**Background**

Wafer fabs keep 150 mm wafers in open cassettes between process steps, where falling dust spoils them. Operators need a reusable box with a lid that stores and carries one full cassette. It is sold empty.

**Goals**

- Take a SEMI E1 cassette: 143 mm long, about 175 mm wide over its top flanges, 155 mm high, 1.2 kg full. End-to-end play is 5 mm at most.
- With the lid open, leave the top 90 mm of the cassette's front end free for a hand or gripper.
- Leave no straight path for falling dust. It need not be airtight.
- The open lid rests without being held and doesn't tip the empty box. It stays on if the open box is picked up, yet comes off by hand for washing.
- The closure works with one hand at 15 N or less, stays as set, and holds a 30 N lift on the lid's front edge where it is fastened.
- Full boxes stack three high. An upper box shifts 2 mm at most either way.

**Constraints**

- Shelf bay: 240 mm wide, 260 mm deep, 220 mm high. Empty mass: 500 g at most.
- Carried upright, with two hands.
- 10 to 55 °C. Washed in deionised water with surfactant, dried in warm air. No coatings or lubricants.
- Existing accessories: a wafer cushion that needs 20 mm above the cassette and mounts on two rings, 11 mm outside and 7.5 mm inside, 84 mm apart; a document envelope on four 4.5 mm studs at 148 × 107 mm; a lot card 80 mm wide, read from the front.
- 20,000 boxes a year, from a plastics moulder with single-cavity tools. Assembly is by hand, without fixtures.

# The design

**What the box has to carry**

A full cassette weighs 1.2 kg. With the box at about 0.4 kg, two hands lift 1.6 kg, or 16 N. In a stack of three, the lowest lid carries two full boxes: 2 × 16 = 32 N, taken as 35 N. The hardest local load is the 30 N lift at the closure. None of these is large, so access, cleanliness and handling set most of the shape.

**A rim that is low in front and high behind**

A level rim fails either way. At 133 mm it would hide nearly all of the cassette's front. At 45 mm it would leave no side wall for a handhold above the load's middle. I step it: 45 mm high in front, 133 mm at the rear, with a slope between. The lip adds 5.5 mm, so the front barrier ends at 50.5 mm. The cassette's top is at 157 mm, which leaves 106 mm exposed.

The lid's skirt stands on a 2.5 mm flange and overlaps the lip by 5.5 mm, with 0.5 mm of side play. Dust would have to climb to get in. A gasket would seal better, but nobody asks for an airtight box and it would be one more thing to wash.

**Side recesses that do three jobs**

Handles standing 20 mm outside the 213 mm rim would make the box 253 mm wide, too much for the bay. Instead, each side of the base has a recess, open at the bottom. Its roof, 105 mm up and about 14 mm deep, is the handhold. It lies above the cassette's mid-height, so the box hangs upright. The inside of the recess guides the cassette, and its lower end takes a stacking rib of the box below.

The ribs are 6 mm high. Allowing for draft and rounded edges, an upper box can move about 1.1 mm sideways either way. It stands on the flat top; pockets in its floor clear the envelope studs.

**Finding the cassette's place**

The cassette goes in with its H-bar to the rear. A ramped pad steers it forward, and the front wall leans out under its ledge to steer it back. At the floor they are 146 mm apart, 3 mm more than the cassette. Three ribs, 89 mm long, stand between its feet, with tops hollowed to clear the round wafers. The lid's roof is 31 mm above the cassette, or 27 mm under the cushion rings.

**A lid that lies on the bench**

A living hinge would save the pins, but the lid has to come off for washing. I use moulded pins in springy open eyes.

A stop that held the lid out level behind the box would tip it. The lid weighs about 1.9 N, with its centre of mass some 130 mm behind the hinge, and the hinge is 29.5 mm behind the floor's rear edge: 1.9 × 160 = 304 N mm. The empty base resists with an estimated 125 N mm. So the lid swings on to 206° and lies on the bench. Even with its whole weight on the free hinge, it applies only 1.9 × 29.5 = 56 N mm.

The pins are 5 mm across in 5.25 mm bores, and the mouths are 3.9 mm wide. One flat narrows each pin to 4.4 mm. It lines up with the mouth at 220°, below bench level, so the lid comes out most easily where it never is with bench behind the box. Even there, 0.5 mm of snap remains.

**A latch that is not opened by the lift it resists**

A plain bump latch opens by the same pull that it must resist. To hold 30 N it would need more than 30 N to open, and the limit is 15 N. I turn the two directions apart: a slider runs sideways on a rail on the lid, and its lower hook passes under a keeper on the base. A lift then acts across the travel.

The slider moves 44 mm between a finger tab on the base and one on the lid, so either setting is a pinch between finger and thumb. A 5° cam under the keeper takes up the last 0.3 mm of play. The skirt steps up 1.5 mm over 102 mm to make room for a 4 mm keeper, and the overlap there is 4 mm.

At 30 N, the slider's upper bar, taken as loaded at mid-span, sees 30 × 30 / 4 = 225 N mm on a section 7.15 × 2.4 mm: 33 MPa, against about 60 MPa for acetal. The rail's 2.5 mm web sees 30 × 5 = 150 N mm over 30 mm of its length, or 5 MPa. The base's front ledge sees 30 × 16 = 480 N mm. Counting only 42 mm of its width at 2.5 mm thick, that is 11 MPa. The 2 mm wall below it takes the same moment at 17 MPa, against about 30 MPa for polypropylene at room temperature.

A pip on a spring bar clicks over a 1.4 mm bump near each end of its travel. Between them it clears the rail by 0.25 mm. At full overlap the bar's strain is 1.5 × 2.8 × 1.15 / 22.7² = 0.9%, which acetal can repeat. I estimate a release force of 5.5 N when latched and 4 N when open. A barb beyond the first bump keeps the slider on its rail.

**Materials and moulds**

Base and lid are polypropylene with walls of about 2 mm. It stands the wash, needs no coat and gives the hinge eyes their spring. Polycarbonate is stiffer, but at the same walls the box would weigh 415 × 1.20 / 0.905 = 550 g, over the limit. The slider is acetal, for its spring and for low friction on polypropylene.

At 20,000 a year, each piece gets a single-cavity injection mould. Thermoformed shells would be cheap to tool, but couldn't include the eyes, pins and rail.

- **Base:** parted along the flange's lower edge. The recesses open along the pull; two side cores form the hinge sockets. The sprue sits in a 1 mm dimple under the floor, so that its stub stays off the bench.
- **Lid:** parted along the skirt's edge, with pins and bump feet on the parting, so it needs no side core. Its sprue is drilled off the top and leaves a 2.5 mm mark.
- **Slider:** the cavity reaches through the slots beside the spring bar to form the insides of the hooks.

There are no bought parts.

**Putting it together**

Wash and dry the mouldings. Push the slider onto the left end of the rail, over the barb, and on to its open place. With the base's rear at the bench's edge, hold the lid at 220° and snap its pins into the eyes. Shut and latch it, then try a gauge cassette and a stack.

**Check against the brief**

- **Cassette fit:** end play is 3 mm at the floor and about 4 mm at the top of the pad's steep part; met if the H-bar bears no more than 56 mm up. That and the sideways fit are to be tested with a gauge cassette.
- **Front access:** 106 mm; met.
- **Dust path:** met, with 4 mm of overlap at the least.
- **Open lid:** rests on the bench without tipping the box, by the estimate above; to be tested. At a bench's edge the lid would swing on to its stop at 222° and tip the empty box, so the user must be told to leave bench behind it.
- **Lid stays on when lifted, comes off by hand:** to be tested. A lifted box lets the lid hang at 222°, close to its release angle. The eyes' mouths face up, so its weight keeps the pins seated, but only the 0.5 mm snap holds them against an upward knock. This stays open: if a knock frees the lid, the snap must be made deeper.
- **Closure force:** estimated at 3 to 11 N over tolerance and friction; to be tested. The same detents should keep the slider as set, since it weighs far less than 3 N and a lift acts across its travel; that needs the same test.
- **30 N lift:** met by calculation at room temperature; to be tested at 55 °C, where polypropylene is weaker. If the 2 mm wall below the ledge yields there, it must be thickened. The latch is 27 mm left of centre, so a lift at mid-front also puts 30 × 27 / 114 = 7 N on one hinge, whose hold has yet to be worked out.
- **Stack:** shift about 1.1 mm either way; met. Sag of the lowest lid under 35 N at 55 °C is to be tested.
- **Size:** 213 × 231 × 196 mm; met. Slider and hinge take up 37 mm of the depth.
- **Mass:** 415 g; met.
- **Temperature and washing:** the materials suit both; detent and snap forces at 10 and 55 °C are to be tested.
- **Accessories:** rings, studs and cushion room as asked; met. The card sits in an 82 mm recess, bowed by two ribs against two clips; met.

The lid doesn't hold the cassette down. The box has to stay upright, even with the cushion, which isn't shown to reach the cassette across the 27 mm under its rings.

design.py (build123d, millimetres) builds the pieces and their assembly, and ends with product, the parts list, where each made piece names the folder of its shop programs. Its other words: bodies: what moves as one, the first standing still; joins: how the copies of a body hold; joints: a tree, each at 0 in the pose drawn; after: joints that move first; holds_by: the pair that keeps a setting, or hand, or load; lifted: off the floor for this move; stops: copies that meet at the end of a range; followers: pushed along until they touch; order: each copy with the way it comes from, and how far; show: about six seconds of the product at work; limbs: a latch, tab or flap that bends as part of its piece; carries: the load of its use; yearly: how many are made in a year; spec: the ratings, loads, sizes and flows of such a product; turn: leaves its place by turning.

FILE: design.py
"""Storage box for one 150 mm wafer cassette: base, hinged lid and slide latch."""

from math import atan2, radians, tan

from build123d import *


WALL = 2
DRAFT, RIB_DRAFT, SHUT_DRAFT = 1, 0.5, 3
PLAY = 0.25  # at the slider and the hinge
FAR = 250  # past the box on every side

# Rim: the lid's skirt stands on the base's flange, outside its lip
RIM_W, RIM_D, RIM_R, RIM_DRAFT = 213, 194, 17, 1.5
RIM_LOW, RIM_HIGH = 45, 133
KNEE_LOW, KNEE_HIGH, KNEE_R = -57, -8, 4
SKIRT_H, SKIRT_R = 9, 2.5
FLANGE_T = 2.5
LIP_H, LIP_GAP = 5.5, 0.5
FLANGE_LOW, FLANGE_HIGH = RIM_LOW - FLANGE_T, RIM_HIGH - FLANGE_T
FRONT = -RIM_D / 2

# Shells
TUB_W, TUB_FRONT, TUB_REAR = 187, -75, 80
TUB_SIDE_DRAFT, TUB_END_DRAFT = 2.5, 5
DIMPLE_D, DIMPLE_DEPTH = 10, 1  # round the gate under the floor
GATE_D, GATE_POINT = 2.5, 118  # mark where the lid's sprue is drilled off
TOP_W, TOP_D, TOP_Z = 188, 165, 190
HOOD_SIDE_DRAFT, HOOD_FRONT_DRAFT, HOOD_REAR_DRAFT = 3, 4.5, 9
CORNER_R, FLOOR_R, TOP_R, ROOT_R = 12, 3.5, 5, 0.8
FIN_X, FIN_Y, FIN_Z, FIN_T = 104, 70, 32, 3.2

# Seat for a SEMI E1 cassette of 25 wafers of 150 mm
CASSETTE_L, CASSETTE_PLAY = 143, 1.5
PAD_Y = TUB_FRONT + WALL + CASSETTE_L + 2 * CASSETTE_PLAY
PAD_W, PAD_H, LEAD_IN = 80, 56, 13
FLARE_Z, FLARE_OUT = 28, 7  # the front wall leans out under the ledge, and steers the cassette home
GUIDE_X, GUIDE_T, GUIDE_H, GUIDE_TOP = 56, 2.5, 63, 76
FLOOR_RIB_L, FLOOR_RIB_T, FLOOR_RIB_H, FLOOR_RIB_DIP = 89, 1.5, 5, 3.5
FLOOR_RIBS, FLOOR_RIB_PITCH = 3, 46
BOSS_Y, BOSS_D, BOSS_BORE, BOSS_H = 42, 11, 7.5, 4

# Handholds and stacking, all centred so that boxes stack plumb
GRIP_H, GRIP_R = 105, 4
GRIP_FRONT_DRAFT, GRIP_REAR_DRAFT = 12, 1
STACK_X, STACK_L, STACK_H, STACK_R = 83, 81, 6, 3
STACK_PLAY = 1
STUD_X, STUD_Y, STUD_D, STUD_H = 74, 53.5, 4.5, 2.5
SEAT_X, SEAT_D, POCKET_D = 82, 24, 12
DISH_DEPTH, DISH_DRAFT = 2, 60

# Card holder
SHELF_Z, SHELF_W = 59, 100
BAFFLE_Y, BAFFLE_T = -92.8, 1.4
CARD_Y, CARD_W, CARD_FLARE, CARD_SPLAY = -85.2, 82, 45, 5
CARD_RIB_X, CARD_RIB_OUT, CARD_RIB_TOP = 24, 4.5, 105
CLIP_X, CLIP_GAP, CLIP_KNEE, CLIP_TOP = 38, 1.7, 97, 114

# Hinge: each socket's mouth is narrower than its pin at every angle; the pin's flat eases the snap below bench level
PIN_D, PIN_FLAT, SNAP = 5, 0.6, 0.5
MOUTH_R, MOUTH_LEAD = 0.5, 20
HINGE_X, HINGE_Y, HINGE_Z, HINGE_W = 57, 106, RIM_HIGH, 23
LUG_T, LUG_R = 3, 5.5
CHEEK_T, CHEEK_R = 2.5, 4.5
LUG_DROP, CHEEK_RISE, BRACE_SLOPE, CHEEK_PLAY = 18, 19, 30, 0.3
BENCH_ANGLE, RELEASE_ANGLE, STOP_ANGLE = 206.2, 220, 222.2  # the lid lies on the bench, can be pulled out, meets the base

# Latch: the rail is on the lid, the keeper on the base
RAIL_Y, RAIL_Z, RAIL_T, RAIL_H, RAIL_R = -103, 40.5, 2.2, 16, 1
RAIL_LEFT, RAIL_RIGHT, RAIL_LEAD = -47, 39, 10
GROOVE_W, WEB_T, HOOK_GRIP = 2.4, 2.5, 1.7
WEB_Z = RAIL_Z + RAIL_H - WALL - WEB_T
TAB_Y, TAB_ROOT, TAB_T, TAB_TOP, TAB_R = -111, RAIL_Y + RAIL_T - PLAY, 4.5, 58, 3
KEEPER_Y, KEEPER_L, KEEPER_T = FRONT - 3.4, 42, 4
KEEPER_TAB_W, KEEPER_TAB_TAPER = 8, 12
GUSSET_T, GUSSET_H = 2.5, 5
CAM_L, CAM_RAMP = 18, 5  # under the keeper
NOTCH_W, NOTCH_H, NOTCH_DRAFT = 102, KEEPER_T - FLANGE_T, 45
BUMP_H, BUMP_TIP, BUMP_R, BUMP_RAMP = 1.4, 1.4, 0.6, 45  # detents on the rail
BARB_FLANK, BARB_R = 0, 0.1  # barb and pip meet square, so that a push doesn't lift the pip

# Slider, from the lower front edge of the rail
SLIDER_X, SLIDER_W = -27, 26
WING_T, WING_SPLAY, WING_FLARE, WING_R = 2.5, 7, 3, 1
TOP_BAR_T, TOP_BAR_OUT, LOW_BAR_T, LOW_BAR_OUT = 2.5, 3, 3.8, 4
TOP_LIP_T, JAW_T, JAW_LEAD = 1.7, 3, 3
SPRING_Y, SPRING_Z, SPRING_H, SPRING_T = -1.7, 5.5, 5.5, 2.8
SPRING_GAP, SPRING_BEND = 1.2, 3.5  # at the spring bar's free end, and degrees that it gives
PIP_X, PIP_TIP, PIP_R = 9, 2.4, 0.3
PIP_TO_BUMP, PIP_TO_BARB = 3, 2.4  # between their middles at rest
WING = [(3.5, 26), (-7, 28.5), (-17, 2), (-LOW_BAR_OUT, -PLAY - LOW_BAR_T)]


def lean(length, angle):
    return length * tan(radians(angle))


def wing_x(y, z):
    """From the slider's middle to the outside of a wing, at that y and z of the box."""
    return SLIDER_W / 2 + WING_T + lean(RAIL_Y - y, WING_FLARE) + lean(z - RAIL_Z, WING_SPLAY)


SPRING_ROOT = SLIDER_W / 2 + lean(SPRING_Z, WING_SPLAY)
RAIL_SLANT = [(RAIL_LEFT, RAIL_Z), (RAIL_LEFT + RAIL_LEAD, RAIL_Z),
              (RAIL_LEFT + lean(WEB_Z - RIM_LOW, SHUT_DRAFT), WEB_Z), (RAIL_LEFT, RIM_LOW)]
# The base's tab stops the slider at its root, the lid's along its top edge
KEEPER_X = SLIDER_X - wing_x(RAIL_Y - PLAY, FLANGE_LOW) + lean(KEEPER_Y - RAIL_Y + PLAY, KEEPER_TAB_TAPER)
TAB_LEAN = lean(TAB_TOP - RIM_LOW, DRAFT)
TRAVEL = RAIL_RIGHT - TAB_T + TAB_LEAN - wing_x(TAB_ROOT - TAB_LEAN, TAB_TOP) - SLIDER_X


def upright(edges):
    return edges.filter_by(GeomType.LINE).filter_by(lambda e: abs((e % 0).Z) > 0.9)


def prism(plane, corners):
    """An outline run out both ways from its plane."""
    with BuildPart() as bar:
        with BuildSketch(plane):
            Polygon(*corners, align=None)
        extrude(amount=FAR, both=True)
    return bar.part


def frustum(xs, ys, zs, angles):
    """A block on xs by ys at zs[0]. Its left, right, front and rear faces lean out by angles as far as zs[1]."""
    left, right, front, rear = (lean(abs(zs[1] - zs[0]), angle) for angle in angles)
    with BuildPart() as block:
        add(prism(Plane.XZ, [(xs[0], zs[0]), (xs[1], zs[0]), (xs[1] + right, zs[1]), (xs[0] - left, zs[1])]))
        add(prism(Plane.YZ, [(ys[0], zs[0]), (ys[1], zs[0]), (ys[1] + rear, zs[1]), (ys[0] - front, zs[1])]), mode=Mode.INTERSECT)
    return block.part


def wedge(width, flare, splay):
    """A block of this width at the origin, which widens forward by flare and upward by splay."""
    with BuildPart() as block:
        Box(FAR, FAR / 5, FAR)
        for side in (1, -1):
            split(bisect_by=Plane((side * width / 2, 0, 0), z_dir=(-side, -lean(1, flare), lean(1, splay))))
    return block.part


def dish(d, inset):
    """What is taken out for a round seat with a floor of diameter d at z = 0, or for the bulge behind it."""
    r = (d + inset / 2) / 2
    with BuildPart() as cone:
        with Locations((0, 0, -inset)):
            Cone(r, r + lean(2 * DISH_DEPTH, DISH_DRAFT), 2 * DISH_DEPTH, align=None)
        fillet(cone.edges().sort_by(Axis.Z)[0], WALL + inset)
    return cone.part


def rib_section(plane, thick, root_z, angle=RIB_DRAFT):
    """An upright plate, end on to the plane, that thins both ways from root_z."""
    run = thick / 2 / lean(1, angle)
    return prism(plane, [(thick / 2, root_z), (0, root_z + run), (-thick / 2, root_z), (0, root_z - run)])


def under_rim(rise):
    """All that lies under the stepped rim line, offset by rise."""
    shift = rise * tan(atan2(RIM_HIGH - RIM_LOW, KNEE_HIGH - KNEE_LOW) / 2)
    low, high = RIM_LOW + rise, RIM_HIGH + rise
    with BuildPart() as room:
        with BuildSketch(Plane.YZ) as side:
            Polygon((-FAR, -FAR), (FAR, -FAR), (FAR, high), (KNEE_HIGH - shift, high), (KNEE_LOW - shift, low), (-FAR, low), align=None)
            fillet(side.vertices().sort_by(Axis.X)[2:4], KNEE_R)
        extrude(amount=FAR, both=True)
    return room.part


def rim(inset, bottom, top):
    """A plate that follows the stepped rim line, from bottom to top above it."""
    with BuildPart() as plate:
        with BuildSketch():
            RectangleRounded(RIM_W, RIM_D, RIM_R)
            offset(amount=lean(RIM_LOW, RIM_DRAFT) - inset)
        extrude(amount=TOP_Z, taper=RIM_DRAFT)
        add(under_rim(top), mode=Mode.INTERSECT)
        add(under_rim(bottom), mode=Mode.SUBTRACT)
    return plate.part


def tub(inset):
    """The base's body, or with inset = WALL the room in it."""
    x = TUB_W / 2 - inset
    grip_x, grip_half = STACK_X - STACK_PLAY - inset, STACK_L / 2 + STACK_PLAY + inset
    pad_y = PAD_Y + WALL - inset
    knee_y = pad_y + lean(PAD_H, DRAFT)
    ramp = [(pad_y, 0), (knee_y, PAD_H), (knee_y + lean(RIM_HIGH - PAD_H, LEAD_IN), RIM_HIGH)]
    flare_y = TUB_FRONT + inset - lean(FLARE_Z - inset, TUB_END_DRAFT)
    ledge_y = flare_y - FLARE_OUT
    front = [(TUB_FRONT + inset, inset), (flare_y, FLARE_Z), (ledge_y, RIM_LOW + WALL), (ledge_y - lean(TOP_Z - RIM_LOW, DRAFT), TOP_Z)]
    with BuildPart() as pad:
        add(frustum((-PAD_W / 2 - inset, PAD_W / 2 + inset), (0, RIM_D), (0, RIM_HIGH), (-SHUT_DRAFT, -SHUT_DRAFT, 0, 0)))
        add(prism(Plane.YZ, [(0, 0), *ramp, (0, RIM_HIGH)]), mode=Mode.SUBTRACT)
        fillet(upright(pad.edges().filter_by_position(Axis.Y, 0, RIM_D / 2)), WALL / 2 + inset)
    with BuildPart() as body:
        add(frustum((-x, x), (-RIM_D, TUB_REAR - inset), (inset, TOP_Z), (TUB_SIDE_DRAFT, TUB_SIDE_DRAFT, 0, TUB_END_DRAFT)))
        add(prism(Plane.YZ, [*front, (RIM_D, TOP_Z), (RIM_D, inset)]), mode=Mode.INTERSECT)
        fillet(upright(body.edges()), CORNER_R - inset)
        # Side recesses: handholds that also take the stacking ribs of the box below
        grip = frustum((grip_x, FAR), (-grip_half, grip_half), (0, GRIP_H + inset),
                       (-DRAFT, 0, -GRIP_FRONT_DRAFT, -GRIP_REAR_DRAFT))
        grip = grip.fillet(GRIP_R + inset, grip.faces().sort_by(Axis.X)[0].edges().sort_by(Axis.Z)[1:])
        add([grip, grip.mirror(Plane.YZ)], mode=Mode.SUBTRACT)
        mouth = upright(body.edges(Select.LAST)).sort_by(Axis.X)
        fillet(mouth[:2] + mouth[-2:], GRIP_R - inset)
        # Ramped pad for the cassette's H-bar
        add(pad.part, mode=Mode.SUBTRACT)
        fillet(body.faces().sort_by(Axis.Z)[0].edges(), FLOOR_R - inset)
        # Pockets over the studs of the box below
        with Locations((0, 0, DISH_DEPTH)), GridLocations(2 * STUD_X, 2 * STUD_Y, 2, 2):
            add(dish(POCKET_D, inset), rotation=(180, 0, 0), mode=Mode.SUBTRACT)
        # A dimple keeps the gate's stub off the bench
        with Locations((0, 0, DIMPLE_DEPTH)):
            add(dish(DIMPLE_D, inset), rotation=(180, 0, 0), mode=Mode.SUBTRACT)
    return body.part


def lip_room():
    """The room inside the lip, which is wider where the rim is low."""
    inset = 2 * WALL + LIP_GAP
    low = inset + lean(RIM_LOW, DRAFT)
    high = inset + lean(RIM_HIGH, DRAFT) + lean(RIM_HIGH - RIM_LOW, RIM_DRAFT)
    side = [(RIM_W / 2 - low, FRONT + low), (RIM_W / 2 - low, KNEE_LOW), (RIM_W / 2 - high, KNEE_HIGH), (RIM_W / 2 - high, RIM_D / 2 - high)]
    with BuildPart() as room:
        with BuildSketch() as plan:
            Polygon(*side, *[(-x, y) for x, y in reversed(side)], align=None)
            fillet(plan.vertices().group_by(Axis.Y)[0], RIM_R - low)
            fillet(plan.vertices().group_by(Axis.Y)[-1], RIM_R - high)
        extrude(amount=TOP_Z)
        draft(room.faces().filter_by(Axis.Z, reverse=True), Plane.XY, -DRAFT)
        add(under_rim(0), mode=Mode.SUBTRACT)
    return room.part


def socket():
    """Outline of a bore and its mouth, whose longer lip is at the rear."""
    bore, throat = (PIN_D + PLAY) / 2, (PIN_D - PIN_FLAT - SNAP) / 2
    side = [(throat, 0), (throat, bore), (throat + lean(LUG_R, MOUTH_LEAD), bore + LUG_R)]
    with BuildSketch() as keyhole:
        with Locations((HINGE_Y, HINGE_Z)):
            Circle(bore)
            with Locations((-PIN_FLAT / 2, 0)):
                Polygon(*side, *[(-y, z) for y, z in reversed(side)], align=None)
        fillet(keyhole.vertices().filter_by_position(Axis.Y, HINGE_Z + PLAY, HINGE_Z + bore - PLAY), MOUTH_R)
    return keyhole.sketch


def lug():
    """A springy open eye on a bracket."""
    tangent = Vector(HINGE_Y, HINGE_Z) + Vector(0, -LUG_R).rotate(Axis.Z, BRACE_SLOPE)
    with BuildPart() as plate:
        with BuildSketch(Plane.YZ):
            Polygon((TUB_REAR, FLANGE_HIGH), (TUB_REAR, FLANGE_HIGH - LUG_DROP), tangent,
                    (HINGE_Y - LUG_R, HINGE_Z), (HINGE_Y - LUG_R - FLANGE_T, FLANGE_HIGH), align=None)
            with Locations((HINGE_Y, HINGE_Z)):
                Circle(LUG_R)
            add(socket(), mode=Mode.SUBTRACT)
        extrude(amount=LUG_T, both=True)
        add(rib_section(Plane.XZ, LUG_T, HINGE_Z, DRAFT), mode=Mode.INTERSECT)
    return plate.part


def notch():
    """The step in the skirt's edge at the latch, which the base's sill fills."""
    return frustum((-NOTCH_W / 2, NOTCH_W / 2), (FRONT, TUB_FRONT), (RIM_LOW + NOTCH_H, FLANGE_LOW), (NOTCH_DRAFT, NOTCH_DRAFT, SHUT_DRAFT, 0))


def floor_rib():
    """A cross rib between the cassette's feet, hollow on top to clear the wafers."""
    x, y = FLOOR_RIB_L / 2, FLOOR_RIB_T / 2
    with BuildPart() as rib:
        add(frustum((-x, x), (-y, y), (0, FLOOR_RIB_H), (-LEAD_IN, -LEAD_IN, -DRAFT, -DRAFT)))
        with BuildSketch(Plane.XZ):
            with BuildLine():
                dip = SagittaArc((x, FLOOR_RIB_H), (-x, FLOOR_RIB_H), FLOOR_RIB_DIP)
                Line(dip @ 1, dip @ 0)
            make_face()
        extrude(amount=FLOOR_RIB_T, both=True, mode=Mode.SUBTRACT)
    return rib.part


def make_base():
    wall_y = TUB_REAR - WALL / 2
    tab_left, tab_tip = KEEPER_X - KEEPER_TAB_W, KEEPER_X - lean(KEEPER_Y - TAB_Y, KEEPER_TAB_TAPER)
    gusset = prism(Plane.YZ, [(TAB_Y + WALL / 2, FLANGE_LOW), (KEEPER_Y, FLANGE_LOW - GUSSET_H),
                              (TUB_FRONT, FLANGE_LOW - 2 * GUSSET_H), (TUB_FRONT, FLANGE_LOW)])
    guide = prism(Plane.YZ, [(PAD_Y, WALL), (wall_y, WALL), (wall_y + lean(GUIDE_TOP, TUB_END_DRAFT), GUIDE_TOP),
                             (PAD_Y + lean(GUIDE_H, DRAFT), GUIDE_H)])
    fin = prism(Plane.XZ, [(STACK_X, FIN_Z), (FIN_X - lean(FLANGE_HIGH - FIN_Z, RIB_DRAFT), FIN_Z),
                           (FIN_X, FLANGE_HIGH), (STACK_X, FLANGE_HIGH)])
    with BuildPart() as base:
        add(tub(0))
        add(under_rim(0), mode=Mode.INTERSECT)
        # Flange, lip, and the sill on which the skirt's step seats
        add(rim(0, -FLANGE_T, 0))
        fillet(base.edges(Select.NEW), ROOT_R)
        add(rim(WALL + LIP_GAP, 0, LIP_H))
        add(rim(0, 0, LIP_H) & notch())
        # Fins behind the side recesses
        with Locations((0, FIN_Y)), PolarLocations(0, 2):
            add(fin & rib_section(Plane.YZ, FIN_T, FLANGE_HIGH))
        # Hinge lugs
        with GridLocations(2 * HINGE_X, 0, 2, 1), GridLocations(HINGE_W - LUG_T, 0, 2, 1):
            add(lug())
        # Keeper, and the finger tab that stops the slider when latched
        with BuildSketch(Plane.XY.offset(FLANGE_LOW)):
            Polygon((tab_left, TUB_FRONT), (tab_left, TAB_Y), (tab_tip, TAB_Y), (KEEPER_X, KEEPER_Y),
                    (KEEPER_X + KEEPER_L, KEEPER_Y), (KEEPER_X + KEEPER_L, TUB_FRONT), align=None)
        extrude(amount=KEEPER_T, taper=WING_SPLAY)
        fillet(upright(base.edges().filter_by_position(Axis.Y, TAB_Y, RAIL_Y)), WALL / 2)
        with Locations(((tab_left + tab_tip) / 2, 0)):
            add(gusset & rib_section(Plane.XZ, GUSSET_T, FLANGE_LOW, DRAFT))
        # A cam under the keeper takes up the jaw's play, and draws the lid down
        add(frustum((KEEPER_X, KEEPER_X + CAM_L), (KEEPER_Y, FRONT), (RAIL_Z + HOOK_GRIP, FLANGE_LOW), (0, 90 - CAM_RAMP, 0, 0)))
        add(tub(WALL), mode=Mode.SUBTRACT)
        add(lip_room(), mode=Mode.SUBTRACT)
        # Locators for the cassette's end and feet
        with GridLocations(2 * GUIDE_X, 0, 2, 1):
            add(guide & rib_section(Plane.XZ, GUIDE_T, WALL))
        with Locations((0, 0, WALL)), GridLocations(0, FLOOR_RIB_PITCH, 1, FLOOR_RIBS):
            add(floor_rib())
    return base.part


def hood(inset):
    """The lid's body, or with inset = WALL the room in it."""
    x, y = TOP_W / 2 - inset, TOP_D / 2 - inset
    grow = lean(2 * TOP_R, HOOD_SIDE_DRAFT) - inset
    with BuildPart() as stack_rib:
        add(frustum((STACK_X - grow, TOP_W / 2 + grow), (-STACK_L / 2 - grow, STACK_L / 2 + grow),
                    (TOP_Z - 2 * TOP_R, TOP_Z + STACK_H - inset), [-HOOD_SIDE_DRAFT] * 4))
        fillet(stack_rib.edges().sort_by(Axis.Z)[4:], STACK_R - inset)
    with BuildPart() as recess:
        add(wedge(CARD_W + inset, CARD_FLARE, CARD_SPLAY))
        split(bisect_by=Plane.XZ.rotated((-DRAFT, 0, 0)))
        split(bisect_by=Plane.XY)
        fillet(upright(recess.edges()).group_by(Axis.Y)[-1], WALL + inset)
    with BuildPart() as shelf:
        add(frustum((inset - SHELF_W / 2, SHELF_W / 2 - inset), (FRONT + inset, 0), (RIM_LOW, SHELF_Z - inset), [-RIM_DRAFT] * 4))
        fillet(upright(shelf.edges()), WALL - inset / 2)
    with BuildPart() as body:
        add(frustum((-x, x), (-y, y), (TOP_Z, 0), (HOOD_SIDE_DRAFT, HOOD_SIDE_DRAFT, HOOD_FRONT_DRAFT, HOOD_REAR_DRAFT)))
        split(bisect_by=Plane.XY.offset(TOP_Z - inset), keep=Keep.BOTTOM)
        fillet(upright(body.edges()), CORNER_R - inset)
        fillet(body.faces().sort_by(Axis.Z)[-1].edges(), TOP_R - inset)
        # Four seats that run out over the side edges
        with Locations((0, 0, TOP_Z - DISH_DEPTH)), GridLocations(2 * SEAT_X, 2 * STUD_Y, 2, 2):
            add(dish(SEAT_D, inset), mode=Mode.SUBTRACT)
        with PolarLocations(0, 2):
            add(stack_rib.part)
        # Skirt
        skirt = rim(inset, -WALL, SKIRT_H - inset)
        shoulder = [e for f in skirt.faces() if f.normal_at().Z > 0.3 for e in f.edges()]
        add(skirt.fillet(SKIRT_R - inset, [e for e in shoulder if shoulder.count(e) == 1]))
        seam = under_rim(0)
        fillet([e for e in body.edges(Select.NEW) if not seam.is_inside(e @ 0.5)], ROOT_R + inset)
        # Card recess, which runs out toward the top, and the shelf under it
        with Locations((0, CARD_Y + inset, SHELF_Z - inset)):
            add(recess.part, mode=Mode.SUBTRACT)
        add(shelf.part)
    return body.part


def ridge(tip, high, flanks, radius):
    """Outline from above of a round-topped ridge that points to +y, with the angles of its left and right flanks."""
    left, right = (tip / 2 + lean(high + PLAY, angle) for angle in flanks)
    with BuildSketch() as outline:
        Polygon((tip / 2, high), (-tip / 2, high), (-left, -PLAY), (right, -PLAY), align=None)
        fillet(outline.vertices().group_by(Axis.Y)[-1], radius)
    return outline.sketch


def rail():
    """A blade on a web, with a finger tab at its right end."""
    back, top = RAIL_Y + RAIL_T, RAIL_Z + RAIL_H
    skirt_y, skirt_z = FRONT + lean(NOTCH_H, RIM_DRAFT), RIM_LOW + NOTCH_H
    bump = ridge(BUMP_TIP, BUMP_H, (BUMP_RAMP, BUMP_RAMP), BUMP_R)
    barb = ridge(BUMP_TIP, BUMP_H, (BARB_FLANK, BUMP_RAMP), BARB_R)
    with BuildPart() as blade:
        add(prism(Plane.YZ, [
            (RAIL_Y, RIM_LOW), (RAIL_Y + lean(RIM_LOW - RAIL_Z, DRAFT), RAIL_Z),
            (back - lean(WEB_Z - RAIL_Z, RIB_DRAFT), RAIL_Z), (back, WEB_Z),
            (skirt_y - lean(WEB_Z - skirt_z, DRAFT), WEB_Z), (skirt_y, skirt_z), (FRONT + WALL, skirt_z), (FRONT + WALL, SHELF_Z),
            (back + GROOVE_W + lean(SHELF_Z - WEB_Z - WEB_T, DRAFT), SHELF_Z), (back + GROOVE_W, WEB_Z + WEB_T),
            (back, WEB_Z + WEB_T), (back - lean(WALL, DRAFT), top), (RAIL_Y + lean(top - RIM_LOW, RIB_DRAFT), top)]))
        fillet(blade.edges().filter_by_position(Axis.Z, top - PLAY, top + PLAY).sort_by(Axis.Y)[0], RAIL_R)
        with BuildSketch(Plane.XY.offset(RIM_LOW)) as tab, Locations((RAIL_RIGHT - TAB_T, 0)):
            Polygon((0, TAB_ROOT), (lean(TAB_ROOT - TAB_Y, WING_FLARE), TAB_Y), (TAB_T, TAB_Y), (TAB_T, TAB_ROOT), align=None)
        extrude(amount=TAB_TOP - RIM_LOW, taper=DRAFT)
        fillet(blade.edges(Select.LAST).group_by(Axis.Z)[-1].sort_by(Axis.Y)[0], TAB_R)
        extrude(tab.sketch, amount=RAIL_Z - RIM_LOW, taper=DRAFT)
        with Locations(((RAIL_LEFT + RAIL_RIGHT) / 2, 0)):
            add(rib_section(Plane.XZ, RAIL_RIGHT - RAIL_LEFT, RIM_LOW, SHUT_DRAFT), mode=Mode.INTERSECT)
        # The slanted end passes the base's tab
        with BuildSketch(Plane.XZ.offset(-back)):
            Polygon(*RAIL_SLANT, align=None)
        extrude(amount=RAIL_T, mode=Mode.SUBTRACT)
        # The pip clicks over a bump near each end and runs free between them; a barb keeps the slider on the rail
        for x, outline in ((-PIP_TO_BARB, barb), (PIP_TO_BUMP, bump), (TRAVEL - PIP_TO_BUMP, bump)):
            with BuildPart() as catch:
                with BuildSketch(Plane((SLIDER_X + PIP_X + x, RAIL_Y, RIM_LOW))):
                    add(outline, rotation=180)
                extrude(amount=RAIL_Z + SPRING_Z + SPRING_H - RIM_LOW)
                draft(catch.faces().filter_by(Axis.Z, reverse=True), Plane.XY.offset(RIM_LOW), RIB_DRAFT)
    return blade.part


def knuckle():
    """Two cheeks that run over the skirt and up the rear wall, with a pin through them."""
    tangent = Vector(HINGE_Y, HINGE_Z) + Vector(0, CHEEK_R).rotate(Axis.Z, -BRACE_SLOPE)
    with BuildPart() as cheek:
        with BuildSketch(Plane.YZ):
            Polygon((TOP_D / 2, RIM_HIGH), (HINGE_Y, RIM_HIGH), tangent, (TOP_D / 2, RIM_HIGH + CHEEK_RISE), align=None)
            with Locations((HINGE_Y, HINGE_Z)):
                Circle(CHEEK_R)
        extrude(amount=CHEEK_T, both=True)
        add(rib_section(Plane.XZ, CHEEK_T, RIM_HIGH, DRAFT), mode=Mode.INTERSECT)
    with BuildPart() as pin:
        with BuildSketch(Plane.YZ), Locations(Location((HINGE_Y, HINGE_Z), RELEASE_ANGLE)):
            Circle(PIN_D / 2)
            with Locations((PIN_D - PIN_FLAT, 0)):
                Rectangle(PIN_D, PIN_D, mode=Mode.SUBTRACT)
        extrude(amount=HINGE_W / 2, both=True)
        add(rib_section(Plane.XZ, HINGE_W - PLAY, RIM_HIGH, SHUT_DRAFT), mode=Mode.INTERSECT)
        with GridLocations(HINGE_W - 2 * (LUG_T + CHEEK_PLAY) - CHEEK_T, 0, 2, 1):
            add(cheek.part)
    return pin.part


def make_lid():
    rib_y = CARD_Y - CARD_RIB_OUT
    card_rib = prism(Plane.YZ, [(rib_y, SHELF_Z), (CARD_Y + WALL / 2, SHELF_Z), (CARD_Y + WALL / 2, CARD_RIB_TOP),
                                (rib_y + lean(CLIP_KNEE - SHELF_Z, DRAFT), CLIP_KNEE)])
    clip = prism(Plane.XZ, [(CLIP_X, SHELF_Z), (SHELF_W / 2, SHELF_Z), (SHELF_W / 2, CLIP_TOP),
                            (CLIP_X + lean(CLIP_KNEE - SHELF_Z, DRAFT), CLIP_KNEE)])
    with BuildPart() as lid:
        add(hood(0))
        add(under_rim(0), mode=Mode.SUBTRACT)
        # Card holder: two ribs bow the card against two clips
        with GridLocations(2 * CARD_RIB_X, 0, 2, 1):
            add(card_rib & rib_section(Plane.XZ, WALL, SHELF_Z))
        with Locations((0, CARD_Y - CLIP_GAP - WALL / 2)), PolarLocations(0, 2):
            add(clip & rib_section(Plane.YZ, WALL, SHELF_Z))
        add(rail())
        with GridLocations(2 * HINGE_X, 0, 2, 1):
            add(knuckle())
        add(hood(WALL), mode=Mode.SUBTRACT)
        add(notch(), mode=Mode.SUBTRACT)
        # A baffle carries the rim's inner edge on under the shelf
        add(frustum((-SHELF_W / 2 + WALL / 2, SHELF_W / 2 - WALL / 2), (BAFFLE_Y, BAFFLE_Y + BAFFLE_T),
                    (RIM_LOW + SKIRT_H - WALL, SHELF_Z - WALL), [DRAFT] * 4))
        # Studs for a document envelope
        with BuildSketch(Plane.XY.offset(TOP_Z - DISH_DEPTH)), GridLocations(2 * STUD_X, 2 * STUD_Y, 2, 2):
            Circle(STUD_D / 2)
        extrude(amount=STUD_H, taper=SHUT_DRAFT)
        fillet(lid.edges(Select.LAST).group_by(Axis.Z)[-1], STUD_D / 4)
        # Gate mark
        with Locations(-Plane.XY.offset(TOP_Z)):
            Cone(GATE_D / 2, 0, lean(GATE_D / 2, 90 - GATE_POINT / 2), align=None, mode=Mode.SUBTRACT)
        # Ring bosses for a wafer cushion
        taper = lean(BOSS_H, DRAFT)
        with Locations((0, 0, TOP_Z - WALL - BOSS_H / 2)), GridLocations(0, 2 * BOSS_Y, 1, 2):
            Cone(BOSS_D / 2 - taper, BOSS_D / 2, BOSS_H)
            Cone(BOSS_BORE / 2 + taper, BOSS_BORE / 2, BOSS_H, mode=Mode.SUBTRACT)
    return lid.part


def hook(edge, way, gap, thick, out, lip):
    """Section of a bar that hooks round the rail's edge at that height; way is 1 for the upper one, by which the slider hangs."""
    back = RAIL_T + PLAY
    corners = [(-out, gap + lean(out + back, DRAFT)), (back, gap), (back, -HOOK_GRIP), (back + lip, lean(lip, DRAFT) - HOOK_GRIP),
               (back + lip, gap + thick + way * lean(out + back + lip, DRAFT)), (-out, gap + thick)]
    return [(y, edge + way * z) for y, z in corners]


def wing_outline():
    """A finger wing from the side, run out along x. Its back is relieved to pass the rail's bumps."""
    heel = hook(0, -1, PLAY, LOW_BAR_T, LOW_BAR_OUT, JAW_T)[-2]
    low, high = RIM_LOW - RAIL_Z - 2 * PLAY, SPRING_Z + SPRING_H + 2 * PLAY
    relief = [(-PLAY, low - PLAY), (SPRING_Y, low), (SPRING_Y, high), (-PLAY, high + PLAY)]
    round_rail = [(heel[0], -3 * PLAY), (-PLAY, -2 * PLAY), *relief, (-PLAY, RAIL_H + 2 * PLAY), (RAIL_T, RAIL_H + 3 * PLAY)]
    with BuildPart() as bar:
        add(prism(Plane.YZ, [*WING, heel, *round_rail]))
        corners = bar.edges().filter_by(Axis.X)
        fillet(corners.sort_by(Axis.Z)[-2:] + corners.sort_by(Axis.Y)[:1], WING_R)
    return bar.part


def make_slider():
    upper, lower = hook(RAIL_H, 1, 0, TOP_BAR_T, TOP_BAR_OUT, TOP_LIP_T), hook(0, -1, PLAY, LOW_BAR_T, LOW_BAR_OUT, JAW_T)
    with BuildPart() as wings:
        add(wing_outline())
        add(wedge(SLIDER_W + 2 * WING_T, WING_FLARE, WING_SPLAY), mode=Mode.INTERSECT)
        add(wedge(SLIDER_W, WING_FLARE, WING_SPLAY), mode=Mode.SUBTRACT)
    with BuildPart() as slider:
        # Two hooks, and the spring bar between them
        add([prism(Plane.YZ, upper), prism(Plane.YZ, lower)])
        with Locations((SPRING_ROOT - SPRING_GAP, SPRING_Y, SPRING_Z)):
            Box(FAR, SPRING_T, SPRING_H, align=(Align.MAX, Align.MAX, Align.MIN))
        add(wedge(SLIDER_W, WING_FLARE, WING_SPLAY), mode=Mode.INTERSECT)
        # Lead-in of the jaw that runs under the keeper
        with BuildSketch(Plane.XZ), Locations((-SLIDER_W / 2 - PLAY, HOOK_GRIP)):
            Polygon((0, 0), (0, -HOOK_GRIP / 2), (JAW_LEAD, 0), align=None)
        extrude(amount=-FAR, mode=Mode.SUBTRACT)
        add(wings.part)
        # Detent pip behind the spring bar, clear of the rail's face
        with BuildSketch(Plane((PIP_X, SPRING_Y, SPRING_Z))):
            add(ridge(PIP_TIP, -SPRING_Y - PLAY, (BARB_FLANK, BARB_FLANK), PIP_R))
        extrude(amount=SPRING_H)
    return slider.part


if __name__ == "__main__":
    assembly = Compound(children=[
        Location((0, 0, 0)) * make_base(),  # Base-1
        Location((0, 0, 0)) * make_lid(),  # Lid-1
        Location((SLIDER_X, RAIL_Y, RAIL_Z)) * make_slider(),  # Slider-1
    ])

HINGE = {"at": [0, HINGE_Y, HINGE_Z], "axis": [-1, 0, 0]}

product = {
    "name": "Wafer cassette storage box, 150 mm",
    "yearly": 20000,
    "pieces": {
        "Base": {"folder": "base", "material": "PP", "finish": "#4f92e3 plastic"},
        "Lid": {"folder": "lid", "material": "PP", "finish": "#4f92e3 plastic"},
        "Slider": {"folder": "slider", "material": "acetal (POM)", "finish": "white plastic"},
    },
    "bodies": {"base": ["Base-1"], "lid": ["Lid-1"], "slider": ["Slider-1"]},
    "joins": [["Lid-1", "Base-1", "snap"]],  # the hinge pins in their sockets
    "joints": [
        # The lid lies on the bench at BENCH_ANGLE; it turns on to its stop when the box is lifted
        {"name": "lid", "type": "hinge", "on": "base", "moves": "lid", **HINGE, "range": [0, STOP_ANGLE], "after": {"latch": TRAVEL},
         "holds_by": "hand", "lifted": True},
        {"name": "latch", "type": "slide", "on": "lid", "moves": "slider", "at": [SLIDER_X, RAIL_Y, RAIL_Z + RAIL_H / 2], "axis": [1, 0, 0],
         "range": [0, TRAVEL], "holds_by": ["Slider-1", "Lid-1"]},
    ],
    # The spring bar bends along its length, and only while its pip crosses a bump
    "limbs": [{"name": "detent", "of": "Slider-1", "axis": [0, 0, -1], "range": [0, SPRING_BEND],
               "at": [SLIDER_X - SPRING_ROOT, RAIL_Y + SPRING_Y - SPRING_T / 2, RAIL_Z + SPRING_Z],
               "box": [[PLAY - SPRING_ROOT, SPRING_Y - SPRING_T - PLAY, SPRING_Z - PLAY], [SPRING_ROOT - PLAY, 0, SPRING_Z + SPRING_H + PLAY]]}],
    "followers": [{"joint": "detent", "between": ["detent", "Lid-1"], "toward": -1}],
    "stops": [
        {"joint": "lid", "at": 0, "between": ["Lid-1", "Base-1"]},
        {"joint": "lid", "at": STOP_ANGLE, "between": ["Lid-1", "Base-1"]},
        {"joint": "latch", "at": 0, "between": ["Slider-1", "Base-1"]},
        {"joint": "latch", "at": TRAVEL, "between": ["Slider-1", "Lid-1"]},
    ],
    "order": [
        {"put": ["Base-1"]},
        # The slider clicks past the barb, which makes it captive, and goes on to its open end
        {"group": "top", "steps": [{"put": ["Lid-1"]}, {"put": ["Slider-1"], "from": [-1, 0, 0], "travel": 100}]},
        # The lid is snapped in and swung shut with its slider open, and latched last
        {"put": ["@top"], "turn": {**HINGE, "angle": RELEASE_ANGLE}, "path": [[0, 0, LUG_R + PIN_D / 2], [0, 60, 0]]},
    ],
    "show": [
        {"move": {"latch": TRAVEL}, "seconds": 0.8},
        {"move": {"lid": BENCH_ANGLE}, "seconds": 2.2},
        {"move": {"lid": 0}, "seconds": 2.2},
        {"move": {"latch": 0}, "seconds": 0.8},
    ],
    "carries": [{"on": ["Base-1"], "newtons": 12}, {"on": ["Lid-1"], "newtons": 35}],  # a full cassette; two full boxes on top
    "spec": {
        "size": [RIM_W, 231, TOP_Z + STACK_H],
        "grams": 415, "wafer": 150, "range_c": [10, 55], "celsius": [10, 55],
        # The cassette is sold apart; its weight keeps it between pad, front wall and floor ribs, so the box stays upright
        "mates": [["Base-1", "wafer cassette 150", [0, 0, WALL], [0, 0, 1]]],
        "work": [{"drive": "latch", "by": "finger", "out": "latch", "travel": TRAVEL}, {"drive": "lid", "by": "hand", "out": "lid", "travel": STOP_ANGLE}],
        "loads": [{"on": "Lid-1", "newtons": 30, "way": [0, 0, 1], "at": [SLIDER_X, FRONT, SHELF_Z]}],  # a lift on the latched lid
    },
}
